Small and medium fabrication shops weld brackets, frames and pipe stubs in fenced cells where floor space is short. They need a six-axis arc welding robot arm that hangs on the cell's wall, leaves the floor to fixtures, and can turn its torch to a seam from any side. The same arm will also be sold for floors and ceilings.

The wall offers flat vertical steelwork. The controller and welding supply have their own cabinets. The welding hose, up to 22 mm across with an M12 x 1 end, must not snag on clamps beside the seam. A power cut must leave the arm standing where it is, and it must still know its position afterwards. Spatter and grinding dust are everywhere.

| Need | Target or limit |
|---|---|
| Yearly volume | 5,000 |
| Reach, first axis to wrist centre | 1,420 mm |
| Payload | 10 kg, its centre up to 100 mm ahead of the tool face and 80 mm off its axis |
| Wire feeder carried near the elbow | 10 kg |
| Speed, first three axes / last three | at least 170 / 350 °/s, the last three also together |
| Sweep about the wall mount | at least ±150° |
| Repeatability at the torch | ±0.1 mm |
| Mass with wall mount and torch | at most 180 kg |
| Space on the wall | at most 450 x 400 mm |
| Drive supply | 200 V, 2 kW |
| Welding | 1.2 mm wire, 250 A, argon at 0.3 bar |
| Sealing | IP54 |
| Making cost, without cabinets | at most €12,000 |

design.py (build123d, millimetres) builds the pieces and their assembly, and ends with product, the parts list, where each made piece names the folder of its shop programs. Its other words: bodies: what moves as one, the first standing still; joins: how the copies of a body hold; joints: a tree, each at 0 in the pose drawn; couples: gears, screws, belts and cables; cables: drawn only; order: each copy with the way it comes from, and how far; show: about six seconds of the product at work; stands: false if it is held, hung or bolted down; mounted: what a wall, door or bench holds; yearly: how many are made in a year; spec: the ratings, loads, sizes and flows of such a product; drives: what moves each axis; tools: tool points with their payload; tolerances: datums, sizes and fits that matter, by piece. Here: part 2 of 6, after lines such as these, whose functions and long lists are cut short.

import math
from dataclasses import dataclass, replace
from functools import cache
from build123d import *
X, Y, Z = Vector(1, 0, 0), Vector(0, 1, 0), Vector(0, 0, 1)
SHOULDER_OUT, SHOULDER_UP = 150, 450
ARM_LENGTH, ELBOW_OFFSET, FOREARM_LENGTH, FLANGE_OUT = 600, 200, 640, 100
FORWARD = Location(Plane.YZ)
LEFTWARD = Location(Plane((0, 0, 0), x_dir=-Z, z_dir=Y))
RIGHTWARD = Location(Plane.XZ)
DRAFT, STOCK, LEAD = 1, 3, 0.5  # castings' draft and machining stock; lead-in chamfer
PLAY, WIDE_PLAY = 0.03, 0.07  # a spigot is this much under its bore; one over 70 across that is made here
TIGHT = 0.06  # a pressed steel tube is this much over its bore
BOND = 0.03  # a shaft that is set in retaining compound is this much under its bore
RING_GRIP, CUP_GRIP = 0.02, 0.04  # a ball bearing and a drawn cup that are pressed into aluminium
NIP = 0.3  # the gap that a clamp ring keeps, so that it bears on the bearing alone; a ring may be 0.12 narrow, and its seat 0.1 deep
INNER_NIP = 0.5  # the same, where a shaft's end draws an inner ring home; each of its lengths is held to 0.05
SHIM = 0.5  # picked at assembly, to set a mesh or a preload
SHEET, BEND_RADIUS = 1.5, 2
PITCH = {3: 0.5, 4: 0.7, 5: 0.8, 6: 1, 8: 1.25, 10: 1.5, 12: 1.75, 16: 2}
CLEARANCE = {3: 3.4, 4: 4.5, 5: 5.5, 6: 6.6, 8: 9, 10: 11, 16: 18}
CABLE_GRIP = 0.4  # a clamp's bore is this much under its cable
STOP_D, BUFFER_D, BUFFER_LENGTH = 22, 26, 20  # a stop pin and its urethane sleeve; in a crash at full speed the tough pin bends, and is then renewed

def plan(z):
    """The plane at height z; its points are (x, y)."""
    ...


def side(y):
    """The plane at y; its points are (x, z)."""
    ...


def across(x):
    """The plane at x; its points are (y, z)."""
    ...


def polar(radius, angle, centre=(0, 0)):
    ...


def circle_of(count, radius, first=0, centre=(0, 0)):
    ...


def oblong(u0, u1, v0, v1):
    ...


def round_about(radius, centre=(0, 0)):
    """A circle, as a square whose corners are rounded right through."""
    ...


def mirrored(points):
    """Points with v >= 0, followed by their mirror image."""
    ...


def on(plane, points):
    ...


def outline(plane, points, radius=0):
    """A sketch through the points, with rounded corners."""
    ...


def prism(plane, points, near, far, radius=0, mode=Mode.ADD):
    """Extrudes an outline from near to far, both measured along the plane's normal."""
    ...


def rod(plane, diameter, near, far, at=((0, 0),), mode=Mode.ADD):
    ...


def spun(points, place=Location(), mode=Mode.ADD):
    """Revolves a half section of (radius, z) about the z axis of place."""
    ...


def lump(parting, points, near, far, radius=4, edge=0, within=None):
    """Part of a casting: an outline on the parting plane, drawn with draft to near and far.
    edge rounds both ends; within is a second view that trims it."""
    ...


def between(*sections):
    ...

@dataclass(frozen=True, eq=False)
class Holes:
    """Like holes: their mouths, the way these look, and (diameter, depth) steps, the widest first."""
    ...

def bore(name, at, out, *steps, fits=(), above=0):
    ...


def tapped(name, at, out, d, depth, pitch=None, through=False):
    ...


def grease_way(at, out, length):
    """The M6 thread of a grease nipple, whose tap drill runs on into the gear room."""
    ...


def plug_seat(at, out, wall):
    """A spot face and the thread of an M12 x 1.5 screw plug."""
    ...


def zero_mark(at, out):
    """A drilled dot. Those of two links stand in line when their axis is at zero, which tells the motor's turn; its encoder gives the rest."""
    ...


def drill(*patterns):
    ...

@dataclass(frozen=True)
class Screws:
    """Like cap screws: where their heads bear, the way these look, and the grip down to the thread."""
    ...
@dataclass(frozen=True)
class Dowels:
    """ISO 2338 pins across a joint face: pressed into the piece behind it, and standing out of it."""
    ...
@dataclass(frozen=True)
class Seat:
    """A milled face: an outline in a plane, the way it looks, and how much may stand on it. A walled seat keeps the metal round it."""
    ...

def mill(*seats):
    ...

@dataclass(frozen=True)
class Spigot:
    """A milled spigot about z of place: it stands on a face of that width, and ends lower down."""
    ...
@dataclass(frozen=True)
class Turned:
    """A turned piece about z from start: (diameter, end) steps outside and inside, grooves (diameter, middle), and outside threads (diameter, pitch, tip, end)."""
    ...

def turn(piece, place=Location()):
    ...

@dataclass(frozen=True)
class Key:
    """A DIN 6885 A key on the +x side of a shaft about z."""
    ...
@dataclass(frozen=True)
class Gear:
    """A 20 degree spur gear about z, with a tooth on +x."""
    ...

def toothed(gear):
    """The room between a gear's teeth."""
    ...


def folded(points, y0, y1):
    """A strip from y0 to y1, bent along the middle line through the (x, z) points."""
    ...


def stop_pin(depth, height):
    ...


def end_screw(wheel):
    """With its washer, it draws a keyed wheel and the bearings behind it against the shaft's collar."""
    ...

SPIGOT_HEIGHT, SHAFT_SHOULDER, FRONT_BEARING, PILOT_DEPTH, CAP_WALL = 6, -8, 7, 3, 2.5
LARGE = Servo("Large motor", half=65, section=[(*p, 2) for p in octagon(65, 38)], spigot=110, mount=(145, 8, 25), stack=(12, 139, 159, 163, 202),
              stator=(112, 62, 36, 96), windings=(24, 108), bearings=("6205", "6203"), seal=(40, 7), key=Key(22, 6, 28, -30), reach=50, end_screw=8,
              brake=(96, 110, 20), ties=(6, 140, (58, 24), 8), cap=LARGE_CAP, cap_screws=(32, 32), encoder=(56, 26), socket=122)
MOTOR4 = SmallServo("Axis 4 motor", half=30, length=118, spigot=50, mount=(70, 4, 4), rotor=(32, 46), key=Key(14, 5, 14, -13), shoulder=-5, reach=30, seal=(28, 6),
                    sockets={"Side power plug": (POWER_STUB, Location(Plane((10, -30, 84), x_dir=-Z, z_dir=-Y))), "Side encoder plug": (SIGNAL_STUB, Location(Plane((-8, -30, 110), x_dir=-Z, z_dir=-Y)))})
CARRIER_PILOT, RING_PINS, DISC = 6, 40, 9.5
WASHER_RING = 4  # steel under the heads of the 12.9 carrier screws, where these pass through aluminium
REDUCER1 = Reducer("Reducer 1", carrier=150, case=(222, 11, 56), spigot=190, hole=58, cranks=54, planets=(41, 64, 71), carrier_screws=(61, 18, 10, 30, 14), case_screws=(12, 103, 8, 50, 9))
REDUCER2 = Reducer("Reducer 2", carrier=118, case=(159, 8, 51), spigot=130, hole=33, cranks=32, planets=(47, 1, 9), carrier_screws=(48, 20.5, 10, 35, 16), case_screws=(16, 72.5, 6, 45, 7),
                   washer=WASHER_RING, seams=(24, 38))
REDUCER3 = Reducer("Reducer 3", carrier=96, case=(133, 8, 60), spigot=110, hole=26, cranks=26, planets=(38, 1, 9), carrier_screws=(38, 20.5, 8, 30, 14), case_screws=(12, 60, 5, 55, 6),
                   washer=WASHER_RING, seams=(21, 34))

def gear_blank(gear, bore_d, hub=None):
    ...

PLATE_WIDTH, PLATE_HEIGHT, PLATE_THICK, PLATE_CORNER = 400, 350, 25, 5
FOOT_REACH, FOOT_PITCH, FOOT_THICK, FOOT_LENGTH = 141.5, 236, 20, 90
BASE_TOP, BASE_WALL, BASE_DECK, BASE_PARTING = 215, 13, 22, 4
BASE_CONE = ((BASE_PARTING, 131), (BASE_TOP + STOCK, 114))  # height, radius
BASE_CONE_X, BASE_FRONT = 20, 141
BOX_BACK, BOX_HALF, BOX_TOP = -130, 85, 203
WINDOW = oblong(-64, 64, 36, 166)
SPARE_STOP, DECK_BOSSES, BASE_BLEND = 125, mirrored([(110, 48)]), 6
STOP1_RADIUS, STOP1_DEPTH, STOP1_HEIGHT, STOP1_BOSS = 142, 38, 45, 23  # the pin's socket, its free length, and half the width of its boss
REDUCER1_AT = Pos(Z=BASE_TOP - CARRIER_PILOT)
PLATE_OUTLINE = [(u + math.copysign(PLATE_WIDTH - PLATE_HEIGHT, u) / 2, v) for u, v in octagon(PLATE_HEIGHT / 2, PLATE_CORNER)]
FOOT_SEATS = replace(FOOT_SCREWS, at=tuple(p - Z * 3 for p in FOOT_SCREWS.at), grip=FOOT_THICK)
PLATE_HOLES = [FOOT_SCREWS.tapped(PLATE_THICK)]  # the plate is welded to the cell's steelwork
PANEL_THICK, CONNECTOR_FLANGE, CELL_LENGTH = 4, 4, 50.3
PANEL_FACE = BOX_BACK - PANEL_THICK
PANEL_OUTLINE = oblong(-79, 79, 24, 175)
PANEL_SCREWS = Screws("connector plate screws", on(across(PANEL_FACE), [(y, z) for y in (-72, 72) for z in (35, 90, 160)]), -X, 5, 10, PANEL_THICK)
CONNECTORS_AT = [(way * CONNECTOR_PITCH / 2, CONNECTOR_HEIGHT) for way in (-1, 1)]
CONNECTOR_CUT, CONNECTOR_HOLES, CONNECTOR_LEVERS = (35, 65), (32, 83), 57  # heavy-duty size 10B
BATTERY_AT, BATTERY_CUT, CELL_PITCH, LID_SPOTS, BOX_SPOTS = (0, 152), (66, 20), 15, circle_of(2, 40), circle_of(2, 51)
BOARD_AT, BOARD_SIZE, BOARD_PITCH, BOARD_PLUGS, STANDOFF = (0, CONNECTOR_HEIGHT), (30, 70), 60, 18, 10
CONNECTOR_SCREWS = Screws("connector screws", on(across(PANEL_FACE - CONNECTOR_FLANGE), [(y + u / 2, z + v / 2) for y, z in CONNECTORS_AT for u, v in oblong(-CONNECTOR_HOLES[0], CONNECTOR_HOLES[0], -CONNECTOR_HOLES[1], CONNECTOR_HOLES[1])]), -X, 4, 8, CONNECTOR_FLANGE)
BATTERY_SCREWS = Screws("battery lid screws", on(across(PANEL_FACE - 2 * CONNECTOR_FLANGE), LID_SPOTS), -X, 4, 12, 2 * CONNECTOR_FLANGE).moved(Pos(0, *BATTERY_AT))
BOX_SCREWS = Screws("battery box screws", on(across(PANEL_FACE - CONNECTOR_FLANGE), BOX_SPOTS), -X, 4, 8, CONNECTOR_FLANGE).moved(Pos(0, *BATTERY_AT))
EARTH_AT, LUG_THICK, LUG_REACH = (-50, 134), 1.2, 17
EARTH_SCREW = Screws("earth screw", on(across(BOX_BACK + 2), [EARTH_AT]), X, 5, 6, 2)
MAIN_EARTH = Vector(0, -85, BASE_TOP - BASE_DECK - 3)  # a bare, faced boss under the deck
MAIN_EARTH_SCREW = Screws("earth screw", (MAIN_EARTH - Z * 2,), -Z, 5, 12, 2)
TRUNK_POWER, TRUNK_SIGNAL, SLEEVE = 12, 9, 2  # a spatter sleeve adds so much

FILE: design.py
HARNESS = {name: (d, (CONNECTORS_AT[connector][0], z), spot) for name, d, connector, z, spot in (
    ("motor 1", 10, 0, 60, (-11, 2)), ("motor 2", 10, 0, 77, (11, 3)), ("power trunk", TRUNK_POWER, 0, 94, (6, -12)),
    ("encoder 2", 6, 1, 60, (1, 13)), ("encoder 1", 6, 1, 77, (-11, 12)), ("signal trunk", TRUNK_SIGNAL, 1, 94, (-8, -12)))}
FRAME_POST, GRIP_LENGTH, FRAME_WINDOW = (4, PANEL_THICK, 40), 12, oblong(-50, 50, 51, 104)  # the post: thread, its length, height
FRAME_FACE, FRAME_SPOTS = BOX_BACK + FRAME_POST[2], oblong(-10, 10, 43, 125)
FRAME_SCREWS = Screws("harness frame screws", on(across(FRAME_FACE + GRIP_LENGTH), FRAME_SPOTS), X, FRAME_POST[0], 20, GRIP_LENGTH)
FRAME_POSTS = tapped("harness frame posts", on(across(BOX_BACK), FRAME_SPOTS), X, FRAME_POST[0], PANEL_THICK, through=True)
BOARD_POSTS = circle_of(2, BOARD_PITCH / 2, 90, BOARD_AT)
BOARD_SCREWS = Screws("board screws", on(across(PANEL_FACE + STANDOFF + 1.6), BOARD_POSTS), X, 3, 10, 1.6)
PANEL_CUTS = [oblong(y - w / 2, y + w / 2, z - h / 2, z + h / 2) for (y, z), (w, h) in (*((at, CONNECTOR_CUT) for at in CONNECTORS_AT), (BATTERY_AT, BATTERY_CUT))]
PANEL_HOLES = [CONNECTOR_SCREWS.tapped(PANEL_THICK), BATTERY_SCREWS.tapped(PANEL_THICK), BOX_SCREWS.tapped(PANEL_THICK), EARTH_SCREW.tapped(PANEL_THICK), FRAME_POSTS,
               Holes("standoffs", on(across(PANEL_FACE), BOARD_POSTS), -X, ((4.2, PANEL_THICK),))]

TUBE_D, TUBE_BORE, TUBE_FLANGE, TUBE_TRACK, TUBE_END = 48, 42, 70, (122, 132.5), 136  # a taper leads the lip seal on to the hardened track
TUBE_PILOT = REDUCER1.hole - 0.2  # it only carries an O-ring
CABLE_TUBE = Turned(-14, ((TUBE_D + TIGHT, -4), (TUBE_FLANGE, -0.1), (TUBE_PILOT, 7), (TUBE_D + 0.6, TUBE_TRACK[0]), (TUBE_D, TUBE_TRACK[1]), (TUBE_D, TUBE_END, TUBE_D - 3.5)),
                    ((TUBE_BORE, TUBE_END),), ((TUBE_PILOT, 3.5),), 0.8)
TUBE_LINER = Turned(CABLE_TUBE.start - 4, ((TUBE_D - 1, CABLE_TUBE.start), (TUBE_BORE - 0.1, TUBE_END)), ((TUBE_BORE + 3, CABLE_TUBE.start, TUBE_BORE - 2), (TUBE_BORE - 2, TUBE_END)), lead=0.3)

BASE_SEATS = [Seat("feet", plan(0), -Z, oblong(-150, 150, -150, 150)), Seat("deck", plan(BASE_TOP), Z, oblong(-170, 145, -120, 120))]
FOOT_HOLES = FOOT_SEATS.through(1.5)
BASE_HOLES = [bore("carrier pilot and cable tube seat", (0, 0, BASE_TOP), Z, (REDUCER1.carrier, CARRIER_PILOT), (TUBE_FLANGE + 1, CARRIER_PILOT + 4), (TUBE_D, BASE_DECK), fits=(REDUCER1.carrier, TUBE_D)),
              REDUCER1.carrier_screws.through(BASE_DECK - CARRIER_PILOT - 14).moved(REDUCER1_AT), REDUCER1.carrier_dowel.room().moved(REDUCER1_AT),
              bore("stop pin", (-STOP1_RADIUS, 0, BASE_TOP), Z, (STOP_D, STOP1_DEPTH), fits=(STOP_D,)), tapped("spare stop", on(plan(BASE_TOP), [(SPARE_STOP, 0)]), Z, 10, 18),
              tapped("limit switch bracket", on(plan(BASE_TOP), DECK_BOSSES), Z, 6, 10),
              Holes("earth face", (MAIN_EARTH - Z * 2,), -Z, ((19, 2), (MAIN_EARTH_SCREW.d - PITCH[MAIN_EARTH_SCREW.d], 6))), MAIN_EARTH_SCREW.tapped()]
BASE_MARK = zero_mark((0, -115, BASE_TOP - 10), -Y)


@cache
def make_wall_plate():
    with BuildPart() as plate:
        prism(Plane.XY, PLATE_OUTLINE, -PLATE_THICK, 0)
        drill(*PLATE_HOLES)
    return plate.part


def base_outline(z, inset=0):
    (z0, r0), (z1, r1) = BASE_CONE
    r = r0 + (r1 - r0) * (z - z0) / (z1 - z0) - inset
    return mirrored([(BASE_CONE_X + r, r, r), (-70 + inset / 2, r, 14), (-102 + inset, r - 48, 14)])


def base_section(z, inset=0):
    return outline(plan(z), base_outline(z, inset))


@cache
def stop_boss():
    return lump(plan(BASE_TOP - STOP1_DEPTH), oblong(-STOP1_RADIUS - STOP1_BOSS, -92, -STOP1_BOSS, STOP1_BOSS), 0, STOP1_DEPTH + STOCK - 0.5, 18)


@cache
def base_casting():
    parting = plan(BASE_PARTING)
    with BuildPart() as base:
        loft([base_section(z) for z, _ in BASE_CONE], ruled=True)
        fillet(base.edges().group_by(Axis.Z)[-1], 11)
        add(lump(parting, oblong(-200, BASE_FRONT, -200, 200), 0, 240), mode=Mode.INTERSECT)
        flat = base.faces().filter_by(GeomType.PLANE).sort_by(Axis.X)[-1]
        fillet([e for e in flat.edges() if e.center().Z > FOOT_THICK], 4 * BASE_BLEND)
        add(lump(parting, oblong(BOX_BACK - STOCK - 2.5, -60, -BOX_HALF, BOX_HALF), 0, BOX_TOP - BASE_PARTING, 4, 3))
        add(between(*(outline(plan(z), round_about(r, (SPARE_STOP, 0))) for z, r in ((130, 13.5), (BASE_TOP + STOCK - 0.5, 12)))))
        for spot in DECK_BOSSES:
            add(lump(plan(BASE_TOP - 15), round_about(11.5, spot), 0, 15 + STOCK - 0.5))
        add(stop_boss())
        # A rim, set back under the skirt and milled with the feet, shuts the base on the wall plate
        add(lump(parting, base_outline(BASE_PARTING, 4), 0.3 - STOCK - BASE_PARTING, 0, within=outline(Plane.XY, oblong(-200, BASE_FRONT - 4, -200, 200))))
        inner, top = FOOT_REACH - FOOT_LENGTH, FOOT_THICK + 1.5
        foot = [(inner - 10, 100), (100, inner), (FOOT_REACH, inner), (FOOT_REACH, FOOT_REACH, 14), (inner + 30, FOOT_REACH), (inner - 10, FOOT_REACH - 24)]
        blend = between(base_section(top - 0.2, -BASE_BLEND), base_section(top + 0.3 * BASE_BLEND, -0.3 * BASE_BLEND), base_section(top + BASE_BLEND, 0.3))
        for way in (1, -1):  # pads on the front feet that a line is taken from, bosses on the rear feet, and pads on the connector box
            add(lump(parting, oblong(FOOT_REACH - 12, FOOT_REACH + 3, way * FOOT_PITCH / 2 - 12, way * FOOT_PITCH / 2 + 12), 0.5 - STOCK - BASE_PARTING, FOOT_THICK - BASE_PARTING - 2, 3))
            add(lump(parting, round_about(9, (-66, way * 129)), 0, FOOT_THICK + 3, edge=2))
            add(lump(parting, oblong(BOX_BACK + 5, BOX_BACK + 34, *sorted((way * (BOX_HALF - 10), way * (BOX_HALF + 4)))), 0, 92, 3))
        for a, b in oblong(-1, 1, -1, 1):
            add(lump(parting, [(a * u, b * v, *r) for u, v, *r in foot], -STOCK - BASE_PARTING, top - BASE_PARTING, 5, 2))
            add(lump(parting, [(a * min(u + 5, FOOT_REACH - 2.5), b * (v - 1), *r) for u, v, *r in foot], 0, 2 * top, 5, within=blend))
    return base.part


@cache
def base_room():
    with BuildPart() as room:
        loft([base_section(z, BASE_WALL) for z in (-30, BASE_TOP - BASE_DECK)], ruled=True)
        fillet(room.edges().group_by(Axis.Z)[-1], 8)
        add(lump(plan(-35), oblong(-200, BASE_FRONT - BASE_WALL, -200, 200), 0, 280), mode=Mode.INTERSECT)
        prism(Plane.YZ, oblong(10 - BOX_HALF, BOX_HALF - 10, 16, BOX_TOP - 12), BOX_BACK + 11, -60, 10)
        prism(Plane.YZ, WINDOW, BOX_BACK - 30, -100, 12)
        prism(Plane.YZ, oblong(-BOX_HALF - 6, BOX_HALF + 6, 22, BASE_TOP + 8), BOX_BACK - 7, BOX_BACK, 6)  # a face without draft for the plate
        add(stop_boss(), mode=Mode.SUBTRACT)
        rod(Plane.XY, 15, MAIN_EARTH.Z - 2, BASE_TOP, [(MAIN_EARTH.X, MAIN_EARTH.Y)], Mode.SUBTRACT)
    return room.part


@cache
def make_base():
    with BuildPart() as base:
        add(base_casting())
        add(base_room(), mode=Mode.SUBTRACT)
        mill(*BASE_SEATS)
        drill(*BASE_HOLES, FOOT_HOLES, PANEL_SCREWS.tapped(12), BASE_MARK)
    return base.part


@cache
def make_connector_plate():
    with BuildPart() as plate:
        prism(Plane.YZ, PANEL_OUTLINE, PANEL_FACE, BOX_BACK, 6)
        for cut in PANEL_CUTS:
            prism(Plane.YZ, cut, PANEL_FACE, BOX_BACK, 2, Mode.SUBTRACT)
        drill(PANEL_SCREWS.through(), *PANEL_HOLES)
    return plate.part


@cache
def make_connector():
    """A bulkhead housing with its pin insert and its two locking levers, on z = 0."""
    w, h = CONNECTOR_HOLES
    with BuildPart() as connector:
        prism(Plane.XY, oblong(-21.5, 21.5, -46.5, 46.5), 0, CONNECTOR_FLANGE, 4)
        prism(Plane.XY, oblong(-21, 21, -36, 36), CONNECTOR_FLANGE, 28, 4)
        for y in (-20, 20):
            prism(Plane.YZ, oblong(y - 7, y + 7, 10, 27), -CONNECTOR_LEVERS / 2, CONNECTOR_LEVERS / 2, 5)
        prism(Plane.XY, oblong(-18, 18, -33, 33), 14, 28, 2, Mode.SUBTRACT)
        prism(Plane.XY, oblong(-17, 17, -32, 32), -14, 0, 2)
        rod(Plane.XY, 1.6, 14, 23, [(4.6 * (u - 2.5), 7 * (v - 3)) for u in range(6) for v in range(7)])
        rod(Plane.XY, CLEARANCE[4], 0, CONNECTOR_FLANGE, oblong(-w / 2, w / 2, -h / 2, h / 2), Mode.SUBTRACT)
    return connector.part


CELL_SPOTS, BATTERY_DEPTH = [((k - 1.5) * CELL_PITCH, 0) for k in range(4)], 49


@cache
def make_battery_box():
    with BuildPart() as box:
        prism(Plane.XY, oblong(-57, 57, -14, 14), 0, CONNECTOR_FLANGE, 4)
        prism(Plane.XY, oblong(-32.5, 32.5, -9.5, 9.5), -BATTERY_DEPTH, 0, 3)
        rod(Plane.XY, 14.6, CONNECTOR_FLANGE - CELL_LENGTH, CONNECTOR_FLANGE, CELL_SPOTS, Mode.SUBTRACT)
        rod(Plane.XY, CLEARANCE[4], 0, CONNECTOR_FLANGE, LID_SPOTS + BOX_SPOTS, Mode.SUBTRACT)
    return box.part


@cache
def make_battery_lid():
    with BuildPart() as lid:
        prism(Plane.XY, oblong(-46, 46, -14, 14), CONNECTOR_FLANGE, 2 * CONNECTOR_FLANGE, 4)
        rod(Plane.XY, CLEARANCE[4], CONNECTOR_FLANGE, 2 * CONNECTOR_FLANGE, LID_SPOTS, Mode.SUBTRACT)
    return lid.part


@cache
def make_earth_lug():
    with BuildPart() as lug:
        prism(Plane.XY, [(-5, -5, 5), (LUG_REACH - 7, -5), (LUG_REACH - 7, 5), (-5, 5, 5)], 0, LUG_THICK)
        rod(Plane.YZ, 4.6, LUG_REACH - 8, LUG_REACH, [(0, 2.5)])
        rod(Plane.XY, 5.3, 0, LUG_THICK, mode=Mode.SUBTRACT)
    return lug.part


@cache
def make_harness_frame():
    """Its two halves are drawn as one, latched shut on the insert."""
    with BuildPart() as frame:
        prism(Plane.YZ, [(-56, 38), (56, 38), (56, 110), (16, 110), (16, 131), (-16, 131), (-16, 110), (-56, 110)], FRAME_FACE, FRAME_FACE + GRIP_LENGTH, 5)
        prism(Plane.YZ, FRAME_WINDOW, FRAME_FACE, FRAME_FACE + GRIP_LENGTH, 3, Mode.SUBTRACT)
        drill(FRAME_SCREWS.through())
    return frame.part


@cache
def make_frame_insert():
    with BuildPart() as insert:
        prism(Plane.YZ, FRAME_WINDOW, FRAME_FACE, FRAME_FACE + GRIP_LENGTH, 3)
        for d, spot, _ in HARNESS.values():
            rod(Plane.YZ, d - CABLE_GRIP, FRAME_FACE, FRAME_FACE + GRIP_LENGTH, [spot], Mode.SUBTRACT)
    return insert.part


@cache
def make_cell():
    with BuildPart() as cell:
        turn(Turned(0, ((14.3, 49.1), (5.1, CELL_LENGTH)), lead=0.4))
    return cell.part


@cache
def make_backup_board():
    w, h = BOARD_SIZE
    with BuildPart() as board:
        prism(Plane.XY, oblong(-w / 2, w / 2, -h / 2, h / 2), 0, 1.6)
        rod(Plane.XY, 3.2, 0, 1.6, circle_of(2, BOARD_PITCH / 2, 90), Mode.SUBTRACT)
    return board.part


@cache
def make_turned(piece, *holes):
    with BuildPart() as part:
        turn(piece)
        drill(*holes)
    return part.part


# ---------------------------------------------------------------- turret

TABLE_UNDER, TABLE_TOP, TABLE_RADIUS = REDUCER1_AT.position.Z + REDUCER1.end, 324, 118
CROWN_RADIUS, CROWN_TOP, GEAR_ROOF = 88, 337, 323
DECK_UNDER, PEDESTAL_RADIUS, PEDESTAL_HALF, PEDESTAL_PLATE = 291, 57, 66, 335  # the deck's flanks run out to a round pedestal, which carries motor 1 on a thin plate
LUG_FACE, LUG_SPOTS = 149, [(-50, 299), (50, 299)]
HORN_UNDER, HORN_REACH, HORN_NOTCH = 314, -134, (-87, -109)
REDUCER2_SEAT, MOTOR2_SEAT, UPRIGHT_RIM, UPRIGHT_HALF = -40, -18, 18, 83
UPRIGHT_TOP = SHOULDER_UP + 89
SHOULDER = (SHOULDER_OUT, SHOULDER_UP)
STOP2_RADIUS, STOP2_ANGLES, STOP2_DEPTH, STOP2_HEIGHT = 100, (195.5, 234.5), 50, 51  # angles from straight up, forward
STOP2_PIN = stop_pin(STOP2_DEPTH, STOP2_HEIGHT)
STOP2_AT = on(side(REDUCER2_SEAT), [polar(STOP2_RADIUS, 90 - a, SHOULDER) for a in STOP2_ANGLES])

# Motor 1 drives the reducer's hollow sun through a pinion and the centre gear
MOTOR1_SEAT = 350
PINION1, PINION1_HUB = Gear(2, 20, -50.5, -28), (34, SHAFT_SHOULDER)
CENTRE_GEAR, CENTRE_GEAR_BORE = Gear(2, 70, 302, 320), 66
MOTOR1_Y = PINION1.radius + CENTRE_GEAR.radius
MOTOR1_AT = Pos(0, MOTOR1_Y, MOTOR1_SEAT) * Rot(Z=180)
MOTOR2_AT = Pos(SHOULDER_OUT, MOTOR2_SEAT, SHOULDER_UP) * LEFTWARD
REDUCER2_Y = REDUCER2_SEAT - REDUCER2.end
REDUCER2_AT = Pos(SHOULDER_OUT, REDUCER2_Y, SHOULDER_UP) * LEFTWARD
CENTRE_GEAR_SCREWS = Screws("centre gear screws", on(plan(CENTRE_GEAR.far - 6), circle_of(6, 42)), Z, 5, 20, 12)
PINION1_SCREW = Screws("pinion screw", (Vector(0, 0, PINION1.near - 3),), -Z, 8, 20, 3.5)
TUBE_SEAL, TUBE_SEAL_AT = (TUBE_D, 62, 7), 337
GLAND_FOOT = REDUCER1_AT.position.Z + TUBE_END + 1  # a split gland shuts the cable tube and grips the harness
GLAND_SCREWS = Screws("gland screws", on(plan(MOTOR1_SEAT + 4), circle_of(2, 37)), Z, 4, 12, 4)

# Grease goes in by a nipple and out by a screw plug at each reducer. One plug lies under motor 1
GREASE1, GREASE2 = grease_way((0, 3 - TABLE_RADIUS, 305), -Y, 38), grease_way((SHOULDER_OUT + UPRIGHT_HALF - 1, -28, SHOULDER_UP), X, 28)
OUTLETS1 = plug_seat((135, REDUCER2_SEAT - STOCK, 329.5), -Y, 11), plug_seat((0, 151, 316), Y, 19)

POST_AT, POST = (28, -30), (6, 8, 140)  # under the cover's free end: thread, its length, height
COVER_ROOF = MOTOR1_SEAT + POST[2] + SHEET / 2
COVER_BACK = -85
COVER_LINE = [(COVER_BACK, MOTOR1_SEAT - 2), (COVER_BACK, 425), (-60, COVER_ROOF), (38, COVER_ROOF), (38, 455)]
COVER_WIDTH = (-42, 19)
COVER_CHEEK = [(38.5, 484), (38.5, 412), (-44, 412), (-44, 354), (COVER_BACK - 0.5, 354), (COVER_BACK - 0.5, 425), (-63.5, 484)]
COVER_SCREWS = Screws("cable cover screws", on(across(COVER_BACK - SHEET / 2), [(-27, 354), (3, 354)]), -X, 4, 10, SHEET)
POST_SCREW = Screws("cable cover screw", on(plan(COVER_ROOF + SHEET / 2), [POST_AT]), Z, POST[0], 10, SHEET)
POST_HOLE = tapped("cover post", on(plan(MOTOR1_SEAT), [POST_AT]), Z, POST[0], POST[1] + 1.5)
# A twin clamp on two posts takes the trunks out of the turret
CLAMP_PITCH, CLAMP_THICK, CLAMP_SPOTS, CLAMP_WIDTH = 15, 26, (-19, 19), 20
TURRET_CLAMP, CLAMP_POST = (-1, -60), (5, 8, 35)
TRUNK_LEVEL = MOTOR1_SEAT + CLAMP_POST[2] + CLAMP_THICK / 2
CLAMP_POST_HOLES = tapped("harness clamp posts", on(plan(MOTOR1_SEAT), [(TURRET_CLAMP[0] + x, TURRET_CLAMP[1]) for x in CLAMP_SPOTS]), Z, CLAMP_POST[0], CLAMP_POST[1] + 1.5)
TURRET_CLAMP_SCREWS = Screws("harness clamp screws", tuple(p + Z * (CLAMP_POST[2] + CLAMP_THICK) for p in CLAMP_POST_HOLES.at), Z, 5, 35, CLAMP_THICK)

TABLE_HOLES = Holes("clamping holes", REDUCER1.case_screws.tapped().moved(REDUCER1_AT).at[1::3], -Z, ((8 - PITCH[8], 70),))  # four of the reducer's threads are drilled through
MOTOR1_SCREWS = LARGE.mount.moved(MOTOR1_AT)
MOTOR1_THREADS = [replace(MOTOR1_SCREWS, at=MOTOR1_SCREWS.at[:2]).tapped(), replace(MOTOR1_SCREWS, at=MOTOR1_SCREWS.at[2:]).tapped(MOTOR1_SEAT - PEDESTAL_PLATE)]
TURRET_SEATS = [Seat("reducer 1 face", plan(TABLE_UNDER), -Z, round_about(TABLE_RADIUS + 0.5), STOCK + 2, True),
                Seat("motor 1 face", plan(MOTOR1_SEAT), Z, [(-68, -80), (44, -80), (44, 17.5), (78, 51.5), (78, 164), (-68, 164)], STOCK + 2, True, 11),
                Seat("cable cover face", plan(MOTOR1_SEAT - 3), Z, oblong(-112, COVER_BACK + SHEET / 2, -54, 30), 16, True, 11),
                Seat("notch of the horn", plan(HORN_UNDER - 1), Z, round_about(17, HORN_NOTCH), 12, True),
                Seat("top face", plan(UPRIGHT_TOP), Z, oblong(85, 215, -42, 22)),
                Seat("reducer 2 face", side(REDUCER2_SEAT), -Y, oblong(45, 245, 341, UPRIGHT_TOP + 12), STOCK + 4, True, 11),
                Seat("motor 2 face", side(MOTOR2_SEAT), Y, oblong(SHOULDER_OUT - 67, SHOULDER_OUT + 67, SHOULDER_UP - 67, SHOULDER_UP + 67), STOCK + 1, True, 21)]
TURRET_HOLES = [*(h.moved(REDUCER1_AT) for h in REDUCER1.seat_holes()), *(h.moved(REDUCER2_AT) for h in REDUCER2.seat_holes((LARGE.spigot, MOTOR2_SEAT - REDUCER2_SEAT))),
                bore("centre gear bearing", (0, 0, GEAR_ROOF), -Z, (78 - RING_GRIP, 10), (72, 11.5), (TUBE_D + 4, 15), fits=(78 - RING_GRIP,)),
                bore("cable tube seal", (0, 0, MOTOR1_SEAT), Z, (TUBE_SEAL[1], MOTOR1_SEAT - TUBE_SEAL_AT), fits=(TUBE_SEAL[1],)),
                bore("motor 1 pilot", MOTOR1_AT.position, Z, (LARGE.spigot, 7), (PINION1.tip + 4, 15), fits=(LARGE.spigot,)), *MOTOR1_THREADS, TABLE_HOLES,
                bore("motor 2 pilot", MOTOR2_AT.position, Y, (LARGE.spigot, LEAD + 0.1)), LARGE.mount.tapped().moved(MOTOR2_AT), POST_HOLE, CLAMP_POST_HOLES,
                tapped("cable bracket", on(plan(329), [(-129, y) for y in (-51, 0, 51)]), Z, 8, 14),
                tapped("lifting eye", on(plan(UPRIGHT_TOP), [(165, -20), (192, -20)]), Z, 8, 16),  # for an eye bolt DIN 580 M8
                tapped("transport frame", on(side(LUG_FACE), LUG_SPOTS), Y, 10, 15),
                Holes("stop pins", STOP2_AT, -Y, ((STOP_D, STOP2_DEPTH),), (STOP_D,), lead=LEAD), *(face for face, _ in OUTLETS1)]
TURRET_MARKS = zero_mark((0, -TABLE_RADIUS, TABLE_UNDER + 6), -Y), zero_mark((SHOULDER_OUT, -20, UPRIGHT_TOP), Z)


@cache
def turret_casting():
    parting, rear, front = side(0), SHOULDER_OUT - UPRIGHT_HALF, SHOULDER_OUT + UPRIGHT_HALF
    under, seat = TABLE_UNDER - STOCK - 1, MOTOR1_SEAT + STOCK + 1

    def part(points, right, left, *sizes, **more):
        return lump(parting, points, -left, -right, *sizes, **more)

    r, nose = TABLE_RADIUS, MOTOR1_Y + PEDESTAL_RADIUS * math.sqrt(2)
    with BuildPart() as rim:
        spun([(0, under - 2), (r, under - 2), (r, 276), (r - 3, 278), (r - 3, 282), (r + 1, 284), (r + 1, 289), (r - 4, 294), (r - 4, TABLE_TOP + 2), (0, TABLE_TOP + 2)])
    with BuildPart() as crown:
        spun([(0, 300), (CROWN_RADIUS + 6, 300), (CROWN_RADIUS + 6, TABLE_TOP + 2), (CROWN_RADIUS + 2, TABLE_TOP + 4), (CROWN_RADIUS, CROWN_TOP - 4), (CROWN_RADIUS - 6, CROWN_TOP + 2), (0, CROWN_TOP + 2)])
    with BuildPart() as deck:
        prism(Plane.XY, [(-128, 128 - nose), (-58, 58 - nose), (60, 58 - nose, 40), (84, nose - 84), (0, nose, PEDESTAL_RADIUS), (-128, nose - 128)], DECK_UNDER - 0.5, TABLE_TOP + 0.5, 12)
        chamfer([e for end in (0, -1) for e in deck.edges().group_by(Axis.Z)[end]], 5)

    def pedestal(radius, low, high):
        return part(oblong(-80, 80, low, high), 0, 170, within=outline(Plane.XY, [(-radius - 3, -10), (radius + 3, -10), *((x, MOTOR1_Y + radius, radius - 1) for x in (radius, -radius))]))

    with BuildPart() as turret:
        add(part(oblong(-150, 150, under, TABLE_TOP - 1), -130, 130, within=rim.part))
        add(part(oblong(-150, 150, 290, CROWN_TOP), -130, 130, within=crown.part))
        add(part(oblong(-150, 150, DECK_UNDER, TABLE_TOP), -130, 170, within=deck.part))
        add(part(oblong(-141, -114, 299, 329), -63, 63, 4, 3))  # pad for a cable bracket
        add(part(oblong(-84, -38, HORN_UNDER, TABLE_TOP + 1), HORN_REACH, 0, 1.5, within=outline(Plane.XY, [(-90, 5), (-90, -140), (-62, -140), (-30, -100), (-30, 5)])))  # horn, for the strap of the transport frame
        add(pedestal(PEDESTAL_RADIUS - 8, 279, 300))
        add(pedestal(PEDESTAL_RADIUS - 3, 310, seat - 1))
        half = PEDESTAL_HALF
        add(part(oblong(-half, half, PEDESTAL_PLATE, seat), -46, 154, 2, 1.5, within=outline(Plane.XY, [(-80, -60), (80, -60), (80, 125), (42, 163), (-42, 163), (-80, 125)])))
        add(part(oblong(0.5 - half, half - 0.5, 310, seat - 3), -45.5, 80, 2, 1.5))
        add(part(oblong(COVER_BACK - 2, -68.5, 320, 361), -39, 15, 2, 1.5))  # lug for the cable cover
        add(part(oblong(COVER_BACK, -40, 320, MOTOR1_SEAT - 2), -38, 14, 2, 1.5))
        add(part(oblong(TURRET_CLAMP[0] - 27, TURRET_CLAMP[0] + 27, 320, seat - 0.7), TURRET_CLAMP[1] - 9, 0, 4, 2))  # pad for the harness clamp
        for spot in LUG_SPOTS:  # lugs for the transport frame
            add(part(round_about(15, spot), 0, LUG_FACE, edge=1.5))
        plug = OUTLETS1[1][0].at[0]
        add(part(round_about(16, (plug.X, plug.Z)), 0, plug.Y, edge=1))
        pin_top = BASE_TOP + STOP1_HEIGHT
        add(part(oblong(STOP1_RADIUS - 18, STOP1_RADIUS + 17, pin_top - 13, 290), -10, 10, 4, 2))  # dog of the axis 1 stop
        add(part(oblong(TABLE_RADIUS - 10, STOP1_RADIUS + 18, pin_top + 2, 289), -30, 30, 4, 2))  # its root
        add(part(round_about(21, (STOP2_AT[1].X, STOP2_AT[1].Z)), REDUCER2_SEAT - STOCK + 0.3, UPRIGHT_RIM - 1.5))  # boss of a stop pin
        add(part([(rear, 420), (rear, 500), (rear + 32, UPRIGHT_TOP + STOCK), (front - 32, UPRIGHT_TOP + STOCK), (front, 500), (front, 420)], -25, UPRIGHT_RIM, 6, 3))
        add(part([(rear - 10, 300), (rear - 10, 408), (rear + 3, 432), (rear + 3, 470), (front - 1, 470), (front - 1, 405), (160, 272), (90, 272)], REDUCER2_SEAT - STOCK, UPRIGHT_RIM - 1, 6))
        add(part(round_about(REDUCER2.case / 2 + 1, SHOULDER), REDUCER2_SEAT - STOCK + 0.5, 0))
        add(part([(front - 14, 498), (front + 0.5, 498), (front + 0.5, 404), (161, 270), (80, 270), (80, 321), (168, 321), (front - 14, 400)], 0, 56, 4,
                 within=outline(Plane.YZ, [(-5, 505), (UPRIGHT_RIM - 4, 505), (54, 400), (54, 250), (-5, 250)])))  # front brace
        add(part(oblong(40, 200, 271, TABLE_TOP - 5), -110, 110, within=outline(Plane.XY, mirrored([(156, 50), (60, 96), (45, 50)]), 6)))
        add(part(oblong(152, 204, UPRIGHT_TOP - 28, UPRIGHT_TOP + STOCK - 0.5), -38, 0, 5, 2))  # pad for the lifting eye
    return turret.part


@cache
def turret_rooms():
    """The gear room under the table, and the recess of motor 2."""
    # The gear room reaches under motor 1, and cores out the rim, the upright and its root
    pilot = REDUCER1.spigot / 2 - STOCK
    with BuildPart() as gears:
        spun([(0, 230), (pilot, 230), (pilot, TABLE_UNDER + 5), (78, TABLE_UNDER + 5), (78, 294), (93, 294, 4), (93, 308, 4), (78, 308), (78, GEAR_ROOF, 4),
              (36, GEAR_ROOF), (36, GEAR_ROOF + 7), (23, GEAR_ROOF + 7), (23, MOTOR1_SEAT + 20), (0, MOTOR1_SEAT + 20)])
        prism(Plane.XY, [(-40, 50), (40, 50), (40, 135, 39), (-40, 135, 39)], 292, MOTOR1_SEAT - 13, 12)
        rod(Plane.XY, 32, 286, 293, [(0, MOTOR1_Y - 1)])
        prism(Plane.XZ, [(68, 292), (152, 292), (192, 366), (145, 366), (145, 334), (102, 334), (102, 366), (68, 366)], -6, 32, 8)
        prism(Plane.XY, mirrored([(146, 38), (66, 68), (30, 68)]), 293, 309, 8)
        rod(Plane.XY, 22, 290, 312, [(p.X, p.Y) for p in TABLE_HOLES.at], Mode.SUBTRACT)
    with BuildPart() as recess:
        prism(Plane.XZ, oblong(SHOULDER_OUT - 68, SHOULDER_OUT + 68, SHOULDER_UP - 68, SHOULDER_UP + 68), -80, -MOTOR2_SEAT - STOCK, 22)
        rod(Plane.XZ, 96, 0, 70, [SHOULDER])
    return gears.part, recess.part


@cache
def make_turret():
    with BuildPart() as turret:
        add(turret_casting())
        add(turret_rooms(), mode=Mode.SUBTRACT)
        mill(*TURRET_SEATS)
        drill(*TURRET_HOLES, GLAND_SCREWS.tapped(), COVER_SCREWS.tapped(), GREASE1, GREASE2, *(thread for _, thread in OUTLETS1), *TURRET_MARKS)
    return turret.part


@cache
def make_gland():
    """Its two halves are drawn as one, latched shut on the insert."""
    top = GLAND_FOOT + GRIP_LENGTH
    with BuildPart() as gland:
        turn(Turned(GLAND_FOOT, ((TUBE_SEAL[1] - 0.3, MOTOR1_SEAT - 0.5), (TUBE_D, top))))
        prism(Plane.XY, oblong(-42.5, 42.5, -7, 7), MOTOR1_SEAT, MOTOR1_SEAT + GLAND_SCREWS.grip, 5)
        rod(Plane.XY, TUBE_BORE, GLAND_FOOT, top, mode=Mode.SUBTRACT)
        drill(GLAND_SCREWS.through())
    return gland.part


@cache
def make_gland_insert():
    with BuildPart() as insert:
        rod(Plane.XY, TUBE_BORE, GLAND_FOOT, GLAND_FOOT + GRIP_LENGTH)
        for d, _, spot in HARNESS.values():
            rod(Plane.XY, d - CABLE_GRIP, GLAND_FOOT, GLAND_FOOT + GRIP_LENGTH, [spot], Mode.SUBTRACT)
    return insert.part


@cache
def make_sun():
    """The hollow sun of reducer 1, with the flange for the centre gear."""
    foot, flange = REDUCER1_AT.position.Z, CENTRE_GEAR.near
    planet, near, far = REDUCER1.planets
    with BuildPart() as sun:
        turn(Turned(foot + 48, ((REDUCER1.hole - 0.1, foot + near - 1.9), (2 * REDUCER1.crank_radius - planet - 0.6, foot + far + 1), (62, flange - 9), (98, flange),
                                (CENTRE_GEAR_BORE - 0.02, GEAR_ROOF - 1), (65, GEAR_ROOF), (60, GEAR_ROOF + 10)), ((TUBE_D + 3, GEAR_ROOF + 10),)))
        drill(CENTRE_GEAR_SCREWS.tapped(9))
    return sun.part


@cache
def make_centre_gear():
    with BuildPart() as wheel:
        turn(gear_blank(CENTRE_GEAR, CENTRE_GEAR_BORE))
        add(toothed(CENTRE_GEAR), mode=Mode.SUBTRACT)
        drill(CENTRE_GEAR_SCREWS.through(6))
    return wheel.part


def cheek(line, k, edge, way, points):
    """A side of a sheet cover, bent square from leg k of its strip, at the strip's edge y."""
    (x0, z), (x1, _) = line[k], line[k + 1]
    x0, x1, inward = min(x0, x1) + 5, max(x0, x1) - 5, math.copysign(1, points[0][1] - z)
    middle = BEND_RADIUS + SHEET / 2
    with BuildSketch(across(x0)) as bend:
        with BuildLine():
            JernArc((edge, z), (way, 0), middle, 90 * way * inward)
        trace(line_width=SHEET)
    extrude(bend.sketch, x1 - x0, dir=X)
    root, first = z + inward * middle, points[0][1]
    prism(side(edge + way * middle), [(x0, first), (x0, root), (x1, root), (x1, first), *points], -SHEET / 2, SHEET / 2)


@cache
def make_cable_cover():
    with BuildPart() as cover:
        folded(COVER_LINE, *COVER_WIDTH)
        cheek(COVER_LINE, 2, COVER_WIDTH[1], 1, COVER_CHEEK)
        drill(COVER_SCREWS.through(), POST_SCREW.through())
    return cover.part


# ---------------------------------------------------------------- lower arm

# z, half width, y of the inner and of the outer face
ARM_ROWS = ((0, 77, -90, -134), (93, 72, -98, -162), (187, 53, -126, -184), (210, 52, -132, -186), (473, 47, -121, -182), (520, 51, -108, -178), (600, 60, -104, -146))
ARM_WALL = 8
REDUCER3_SEAT, MOTOR3_SEAT = -46, -20
REDUCER3_Y = REDUCER3_SEAT - REDUCER3.end
CARRIER2_AT, CARRIER3_AT = Pos(Y=REDUCER2_Y) * LEFTWARD, Pos(0, REDUCER3_Y, ARM_LENGTH) * LEFTWARD
ARM_HUBS = ((REDUCER2, CARRIER2_AT, 83, -118, -140, 122), (REDUCER3, CARRIER3_AT, 68, -126, -150, 100))  # radius, y of shoulder and rim, pocket
RIDGE_RADII, RIDGE_ANGLE, RIDGE_TOP = (85, 109), 27, -74
CLAMP_SEAT, CLAMP_HEIGHTS = -181, (200, 310, 420)  # the harness runs up the outer face
CLAMP_SCREWS = Screws("harness clamp screws", on(side(CLAMP_SEAT - CLAMP_THICK), [(x, z) for z in CLAMP_HEIGHTS for x in CLAMP_SPOTS]), -Y, 5, 35, CLAMP_THICK)

FLANK_PAD = (74, -130, ARM_LENGTH)  # a last clamp starts the loop round axis 3
FLANK_SCREWS = replace(CLAMP_SCREWS, at=tuple(Vector(FLANK_PAD) + Vector(CLAMP_THICK, 0, z) for z in CLAMP_SPOTS), out=X)
ARM_OUTLETS = [[holes.moved(at) for holes in plug_seat((0, 0, -r.carrier_seats.grip - STOCK), -Z, r.carrier_seats.grip + STOCK - 8)] for r, at, *_ in ARM_HUBS]
WASHER_WIDTH = 20
WASHER_SEATS = [Spigot("washer ring seat", 2 * r.screw_radius - WASHER_WIDTH - 2, -r.carrier_seats.grip, -r.carrier_seats.grip - STOCK, at, WASHER_WIDTH + 2) for r, at, *_ in ARM_HUBS]
ARM_MARKS = zero_mark((0, RIDGE_TOP, 95), Y), zero_mark((-68, -110, ARM_LENGTH), -X)

ARM_SEATS = [*(Seat(f"hub face at {r.name.lower()}", side(at.position.Y + CARRIER_PILOT), Y, round_about(radius + 0.5, (0, at.position.Z)), STOCK + 1.5, True) for r, at, radius, *_ in ARM_HUBS),
             *(Seat("harness clamp seat", side(CLAMP_SEAT), -Y, oblong(-26, 26, z - 11, z + 11), 7, True, 6) for z in CLAMP_HEIGHTS)]
ARM_HOLES = [*(h.moved(at) for r, at, *_ in ARM_HUBS for h in (bore("carrier pilot", (0, 0, CARRIER_PILOT), Z, (r.carrier, CARRIER_PILOT), (16, CARRIER_PILOT + 8), fits=(r.carrier,)),
                                                                 r.carrier_seats.through(), r.carrier_dowel.room())),
             *(face for face, _ in ARM_OUTLETS), CLAMP_SCREWS.tapped(12), tapped("bracket pad", on(side(-101), [(-25, 506), (25, 506)]), Y, 5, 7)]
RIM_HOLES = [Holes("clamping holes", on(side(at.position.Y + CARRIER_PILOT), circle_of(2, radius - 11, 0, (0, at.position.Z))), Y, ((CLEARANCE[6], 56),)) for _, at, radius, *_ in ARM_HUBS]


def arm_section(z, half, inner, outer, wall=0):
    half, inner, outer = half - wall, inner - wall, outer + wall
    crown = half * math.tan(math.radians(DRAFT))
    right = [(half, inner, 6), (half, inner - 24 + wall, 6), (half - 17 + wall / 2, outer, 6)]
    return outline(plan(z), [(0, inner + crown), *right, (0, outer - crown), *((-x, y, r) for x, y, r in right[::-1])])


@cache
def arm_casting():
    with BuildPart() as arm:
        loft([arm_section(*row) for row in ARM_ROWS], ruled=True)
        for _, at, r, shoulder, rim, _ in ARM_HUBS:
            face, z = at.position.Y + CARRIER_PILOT, at.position.Z
            with BuildPart(mode=Mode.PRIVATE) as hub:
                spun([(0, -face - 9), (r - 1, -face - 9), (r - 1, -face + 4), (r, -face + 6), (r, -shoulder, 8), (r - 16, -rim + 2), (0, -rim + 2)], Pos(Z=z) * RIGHTWARD)
            add(lump(Plane.YZ, oblong(rim, face + STOCK + 0.5, z - 100, z + 100), -100, 100, within=hub.part))
        r0, r1 = RIDGE_RADII
        sector = [polar(r0 - 6, 90 - RIDGE_ANGLE), polar(r1, 90 - RIDGE_ANGLE), (0, r1 / math.cos(math.radians(RIDGE_ANGLE)), r1 - 1), polar(r1, 90 + RIDGE_ANGLE), polar(r0 - 6, 90 + RIDGE_ANGLE)]
        add(lump(Plane.YZ, [(-112, 60), (-82, 60), (-82, r0), (RIDGE_TOP, r0 + 2), (RIDGE_TOP, r1 + 5), (-112, r1 + 5)], -60, 60, 2, within=outline(Plane.XZ, sector)))
        add(lump(Plane.YZ, oblong(-118, -101, 496, 516), -42, 42, 4, 2))  # pad for a bracket
        x, y, z = FLANK_PAD
        add(lump(Plane.YZ.offset(x - 22), oblong(y - 11, y + 11, z - 26, z + 26), 0, 22, 6))
    return arm.part


@cache
def arm_room():
    with BuildPart() as room:
        rows = ((45, 46, -106, -146), (100, 68, -102, -163), *ARM_ROWS[2:5], (520, 49, -112, -178), (566, 38, -118, -159))
        loft([arm_section(*row, ARM_WALL) for row in rows], ruled=True)
        for r, at, *_, pocket in ARM_HUBS:
            rod(Plane.XZ, pocket, r.carrier_seats.grip + STOCK - at.position.Y, 215, [(0, at.position.Z)])
        rod(Plane.XZ, 16, -CLAMP_SEAT - 12, -CLAMP_SEAT, [(p.X, p.Z) for p in CLAMP_SCREWS.at], Mode.SUBTRACT)  # bosses for the harness clamps
    return room.part


@cache
def make_lower_arm():
    with BuildPart() as arm:
        add(arm_casting())
        add(arm_room(), mode=Mode.SUBTRACT)
        mill(*ARM_SEATS)
        for seat in WASHER_SEATS:
            seat.cut()
        drill(*ARM_HOLES, *RIM_HOLES, FLANK_SCREWS.tapped(), *(thread for _, thread in ARM_OUTLETS), *ARM_MARKS)
    return arm.part


@cache
def make_washer_ring(r):
    seat = -r.carrier_seats.grip
    with BuildPart() as ring:
        spun(oblong(r.screw_radius - WASHER_WIDTH / 2, r.screw_radius + WASHER_WIDTH / 2, seat - WASHER_RING, seat))
        drill(r.carrier_screws.through())
    return ring.part


@cache
def make_clamp_half():
    """Two of these are screwed shut on the trunks; z = 0 is the face where they meet."""
    with BuildPart() as clamp:
        prism(Plane.XY, oblong(-25, 25, -CLAMP_WIDTH / 2, CLAMP_WIDTH / 2), 0, CLAMP_THICK / 2, 6)
        for x, d in zip((-CLAMP_PITCH / 2, CLAMP_PITCH / 2), (TRUNK_SIGNAL, TRUNK_POWER)):
            rod(Plane.XZ, d + SLEEVE - CABLE_GRIP, -CLAMP_WIDTH, CLAMP_WIDTH, [(x, 0)], Mode.SUBTRACT)
        rod(Plane.XY, CLEARANCE[CLAMP_SCREWS.d], 0, CLAMP_THICK, [(x, 0) for x in CLAMP_SPOTS], Mode.SUBTRACT)
    return clamp.part


# ---------------------------------------------------------------- elbow casing and axis 4

DRUM_BACK, DRUM_FACE, DRUM_FRONT, DRUM_HALF, DRUM_CUT, DRUM_HOLE, DRUM_PILOT = 75, 140, 183, 86, 50, 58, 148
COVER_SEAT = DRUM_BACK + 5
GEAR_BOX_UNDER, GEAR_BOX_LEFT, GEAR_BOX_RIGHT, GEAR_BOX_FRONT = 61, 61, -50, 180
SHELF_TOP, ELBOW_PARTING, WEB_BACK, WEB_FRONT = 76, -30, 54, 66
HOSE_BORE = 50
REDUCER3_AT = Pos(Y=REDUCER3_Y) * LEFTWARD
MOTOR3_AT = Pos(Y=MOTOR3_SEAT) * LEFTWARD * Rot(Z=90)
DRUM_AT = Pos(Z=ELBOW_OFFSET) * FORWARD
OIL_PLUG_AT = (122, ELBOW_OFFSET + 26)
OIL_HOLE = Holes("oil plug", on(side(DRUM_HALF + 5), [OIL_PLUG_AT]), Y, ((12, 32),), pitch=1.5)
GREASE3 = grease_way((0, -32, -68), -Z, 29)

# The drive of axis 4, a spur pair and then a hypoid pinion under a ring gear on the hollow shaft
MOTOR4_SEAT, HYPOID4_AT, MOTOR4_ANGLE = 53, (118, 26), 250
PINION4, WHEEL4, WHEEL4_KEY = Gear(1, 27, -21, MOTOR4.shoulder), Gear(1, 45, 64, 74), Key(15, 5, 12, 72)
MOTOR4_XY = polar(PINION4.radius + WHEEL4.radius, MOTOR4_ANGLE, HYPOID4_AT)
MOTOR4_AT = Pos(*MOTOR4_XY, MOTOR4_SEAT) * Rot(X=180)
THRUST4, NEEDLE4 = (80, 91, 102), (113, 129)  # a preloaded pair of bearings takes the pinion's thrust, and a needle bearing carries its head
WHEEL4_HUB, WHEEL4_SCREW = (24, THRUST4[0]), end_screw(WHEEL4)
BEARING4_AT, HUB_FACE, HUB_D, HUB_PILOT, LOOP_END, LOOP_ROOM, GUIDE_D = 154, 170, 90, 7, 99, 128, 54
# The three hypoid sets are drawn at their pitch faces, with room left for teeth that stand an addendum above these
HEAD4, ADDENDUM4 = 16, 1.5
SHAFT4_START, SHAFT4_END, RING4_FACE = 120, HUB_FACE + HUB_PILOT - INNER_NIP, HYPOID4_AT[0] + HEAD4 / 2 + 0.1
RING4_SEAT, SHAFT4_FLANGE, RING4_SHIM_BORE = DRUM_FACE + SHIM, 112, 81  # the shim between ring gear and flange sets the backlash
LOOP_SEAL, DRUM_SEAL, WEAR_SLEEVE = (110, 130, 8), (HUB_D, 110, 8), (HUB_D - 0.1, 90.5, 11)
# Five flat leads, power and encoder for motors 5 and 6 and one for the collision sensor, are laid into the drum with its cover off. They come from the forearm,
# crimp contacts first, through one hole in the hollow shaft for power and one for signals
FLAT_THICK, FLAT_WIDTH, SENSOR_FLAT = 2, 8.5, 1.5
LEAD_STACK = 2 * FLAT_THICK + SENSOR_FLAT
LEAD_RADIUS, LEAD_ANGLES, LEAD_HOLE, LEAD_BUSH_LENGTH = 32.5, (169.5, 190.5), 10.5, 100
LEAD_ENTRY, ENTRY_WIDTH, ENTRY_SEAL = 0.2 + LEAD_STACK / 2 - LOOP_ROOM / 2, 11, (139, 159)
GUIDE_FACE, KEEPER_D, KEEPER_LENGTH, KEEPER_ANGLE = LOOP_END - 1, 10, 13, 151  # a rubber sleeve on a screw presses the leads on to the guide tube
KEEPER_SCREW = Screws("lead keeper screw", on(plan(GUIDE_FACE - KEEPER_LENGTH), [polar((GUIDE_D + KEEPER_D) / 2 + LEAD_STACK - CABLE_GRIP, KEEPER_ANGLE)]), -Z, 4, 20, KEEPER_LENGTH)
DRUM_COVER_SCREWS = Screws("drum cover screws", on(across(DRUM_BACK), circle_of(4, 80, 22.5, (0, ELBOW_OFFSET))), -X, 4, 12, COVER_SEAT - DRUM_BACK)  # countersunk and painted over
DRUM_COVER_HOLES = replace(DRUM_COVER_SCREWS.through(), lead=2.23)  # ISO 10642
# A dry room is cast on to the gear box's right side, and reaches up to the drum's entry seal. The motor plate shuts it, and carries a socket for each trunk;
# the leads of motors 3 to 6 and of the sensor are crimped into these, and each ends in a plug of its own
JUNCTION_BACK, JUNCTION_FRONT, JUNCTION_RIGHT, JUNCTION_TOP, JUNCTION_WALL = 97, 200, -90, 105, 6
JUNCTION_ROOM = [(104, -83, 12), (191, -83, 12), (191, -49, 8), (176, -49), (167, -32), (167, 43), (151, 43), (151, -12), (137, -49), (104, -49)]
LEAD_GROMMET, MOTOR_LEADS = oblong(151, 167, 9, 43), {"motor 4": (7, (162.3, 15)), "encoder 4": (6, (155.5, 22)), "motor 3": (7, (162.3, 29)), "encoder 3": (6, (155.5, 36))}
MOTOR_PLATE_OUTLINE = [(74, -49), (JUNCTION_BACK - 3, JUNCTION_RIGHT), (JUNCTION_FRONT, JUNCTION_RIGHT), (JUNCTION_FRONT, -43), (173, 44), (153, 59), (74, 59)]
MOTOR_PLATE_SCREWS = Screws("motor plate screws", on(plan(MOTOR4_SEAT), [(86, -43), (126, -43), (103, -84), (194, -84), (173.5, -8)]), -Z, 5, 20, GEAR_BOX_UNDER - MOTOR4_SEAT)
SPACERS = replace(MOTOR_PLATE_SCREWS, name="cover spacers", at=on(plan(MOTOR4_SEAT), [(86, 50), (131.5, 54.5)]))
MOTOR_PLATE_DOWELS = Dowels("motor plate dowels", on(plan(GEAR_BOX_UNDER), [(146, 50), (106, -42)]), -Z, 5, 12)
SPACER_LENGTH = 120


@dataclass(frozen=True)
class Bayonet:
    """A flanged socket under the motor plate and its plug, with the sizes of a MIL-DTL-26482 shell."""
    at: tuple
    flange: float
    pitch: float
    shell: float
    back: float
    ring: float
    length: float
    cable: float

    @property
    def place(self):
        return Pos(*self.at, MOTOR4_SEAT) * Rot(X=180)

    @property
    def screws(self):
        return Screws("trunk socket screws", on(plan(2), oblong(*[-self.pitch / 2, self.pitch / 2] * 2)), Z, 3, 8, 2)


SOCKET_BACK = 11
TRUNK_SOCKETS = {"power trunk": Bayonet((172, -66), 33.3, 27, 28.6, 27, 35, 62, TRUNK_POWER + SLEEVE),  # shell 18
                 "signal trunk": Bayonet((134, -66), 28.6, 23, 22.2, 20.5, 29, 54, TRUNK_SIGNAL + SLEEVE)}  # shell 14
HOOD_FLOOR = MOTOR4_SEAT - SPACER_LENGTH - SHEET / 2
HOOD_LINE, HOOD_WIDTH = [(71, MOTOR4_SEAT - 2), (71, HOOD_FLOOR), (139, HOOD_FLOOR), (139, -7), (190, 44)], (-44, 60.5)
HOOD_CHEEK = [(139.5, -60), (139.5, -7), (190.5, 44), (180, 54), (70.5, 54), (70.5, -60)]
HOOD_HOLE = (39, -38, 22)  # y, z and diameter, for the leads of motor 3
HOOD_SCREWS = Screws("motor cover screws", tuple(p - Z * (SPACER_LENGTH + SHEET) for p in SPACERS.at), -Z, 5, 10, SHEET)
DRUM_SCREWS = Screws("drum screws", on(plan(DRUM_FACE + 10), [polar(79.5, way * a) for a in (7, 49, 91, 133) for way in (1, -1)]), Z, 5, 20, 10)
DRUM_DOWEL = Dowels("drum dowel", on(plan(DRUM_FACE), [polar(81, 202)]), Z, 5, 12)
CLAMP4_SCREWS = Screws("clamp ring screws", on(plan(BEARING4_AT - 5), circle_of(8, 65)), -Z, 4, 12, 5 + NIP)
RING4_SCREWS = Screws("ring gear screws", on(plan(DRUM_FACE + 6), circle_of(8, 50, 22.5)), Z, 4, 12, 6)
ROOT_SCREWS = Screws("forearm screws", on(plan(SHAFT4_START), [polar(LEAD_RADIUS, a) for a in range(-120, 121, 30)]), -Z, 6, 70, SHAFT4_END + INNER_NIP - SHAFT4_START)
ROOT_DOWEL = Dowels("forearm dowel", on(plan(SHAFT4_END + INNER_NIP), [polar(LEAD_RADIUS, 15)]), -Z, 5, 12)
LEAD_SPOTS = [polar(LEAD_RADIUS, a) for a in LEAD_ANGLES]

CLAMP4 = Turned(BEARING4_AT - 5, ((140, BEARING4_AT),), ((110, BEARING4_AT),))
CLAMP4_HOLES = (CLAMP4_SCREWS.through(),)
SHAFT4 = Turned(SHAFT4_START, ((80 - PLAY, RING4_SEAT), (SHAFT4_FLANGE, DRUM_FACE + 6), (90, BEARING4_AT), (80, HUB_FACE), (80 - PLAY, SHAFT4_END)), ((HOSE_BORE, SHAFT4_END),), ((80 - PLAY, HUB_FACE + HUB_PILOT / 2),))
SHAFT4_HOLES = (ROOT_SCREWS.through(), RING4_SCREWS.through(), replace(ROOT_DOWEL.holes(-1), at=tuple(p - Z * INNER_NIP for p in ROOT_DOWEL.at)),
                Holes("leads", on(plan(SHAFT4_START), LEAD_SPOTS), -Z, ((LEAD_HOLE, SHAFT4_END - SHAFT4_START),)))
# The guide tube ends in a cup that is pressed on to the hollow shaft, and keeps the oil from screws and leads; a taper leads its hardened rim into the lip seal
GUIDE_TRACK, GUIDE_WEB = (LOOP_END + 3.6, LOOP_END + 8), GUIDE_FACE + 5
GUIDE_TUBE = Turned(DRUM_BACK + 0.5, ((GUIDE_D, GUIDE_FACE), (LOOP_SEAL[0] - 5.2, GUIDE_TRACK[0], LOOP_SEAL[0]), (LOOP_SEAL[0], GUIDE_TRACK[1]), (86, RING4_FACE + 3)),
                    ((HOSE_BORE, GUIDE_WEB), (80 - PLAY - 1.5 * TIGHT, RING4_FACE + 3)))
GUIDE_TUBE_HOLES = (Holes("leads", on(plan(GUIDE_WEB), LEAD_SPOTS), Z, ((LEAD_HOLE, GUIDE_WEB - GUIDE_FACE),)),
                    tapped(KEEPER_SCREW.name, [Vector(p.X, p.Y, GUIDE_WEB) for p in KEEPER_SCREW.at], Z, KEEPER_SCREW.d, GUIDE_WEB - GUIDE_FACE, through=True))
# A thin bush lines each lead hole from the guide tube into the forearm. It is bonded in both, and so shuts the drum and the motors' bay off from the hose bore
LEAD_BUSH = Turned(0, ((LEAD_HOLE - 0.3, LEAD_BUSH_LENGTH),), ((FLAT_WIDTH + 0.9, LEAD_BUSH_LENGTH),), lead=0.15)
FELT_RING = Turned(DRUM_BACK + 1, ((DRUM_HOLE - 0.05, COVER_SEAT),), ((GUIDE_D, COVER_SEAT),), lead=0.2)
GROMMET = Turned(-2.5, ((HOOD_HOLE[2] + 3, -SHEET / 2), (HOOD_HOLE[2], SHEET / 2), (HOOD_HOLE[2] + 3, 2.5)), ((HOOD_HOLE[2] - 5, 2.5),), lead=0.4)
RING4 = Turned(RING4_FACE, ((124, DRUM_FACE),), ((96, RING4_FACE + 3), (80, DRUM_FACE)))
RING4_HOLES = (RING4_SCREWS.tapped(),)
HYPOID4 = Turned(WHEEL4.near + 0.5, ((WHEEL4_KEY.shaft - BOND, THRUST4[0]), (WHEEL4_KEY.shaft, THRUST4[2]), (21, NEEDLE4[0] - 2), (20 - PLAY, NEEDLE4[1] + 2), (HEAD4, 150), (HEAD4, 160, 13)), lead=0.3)
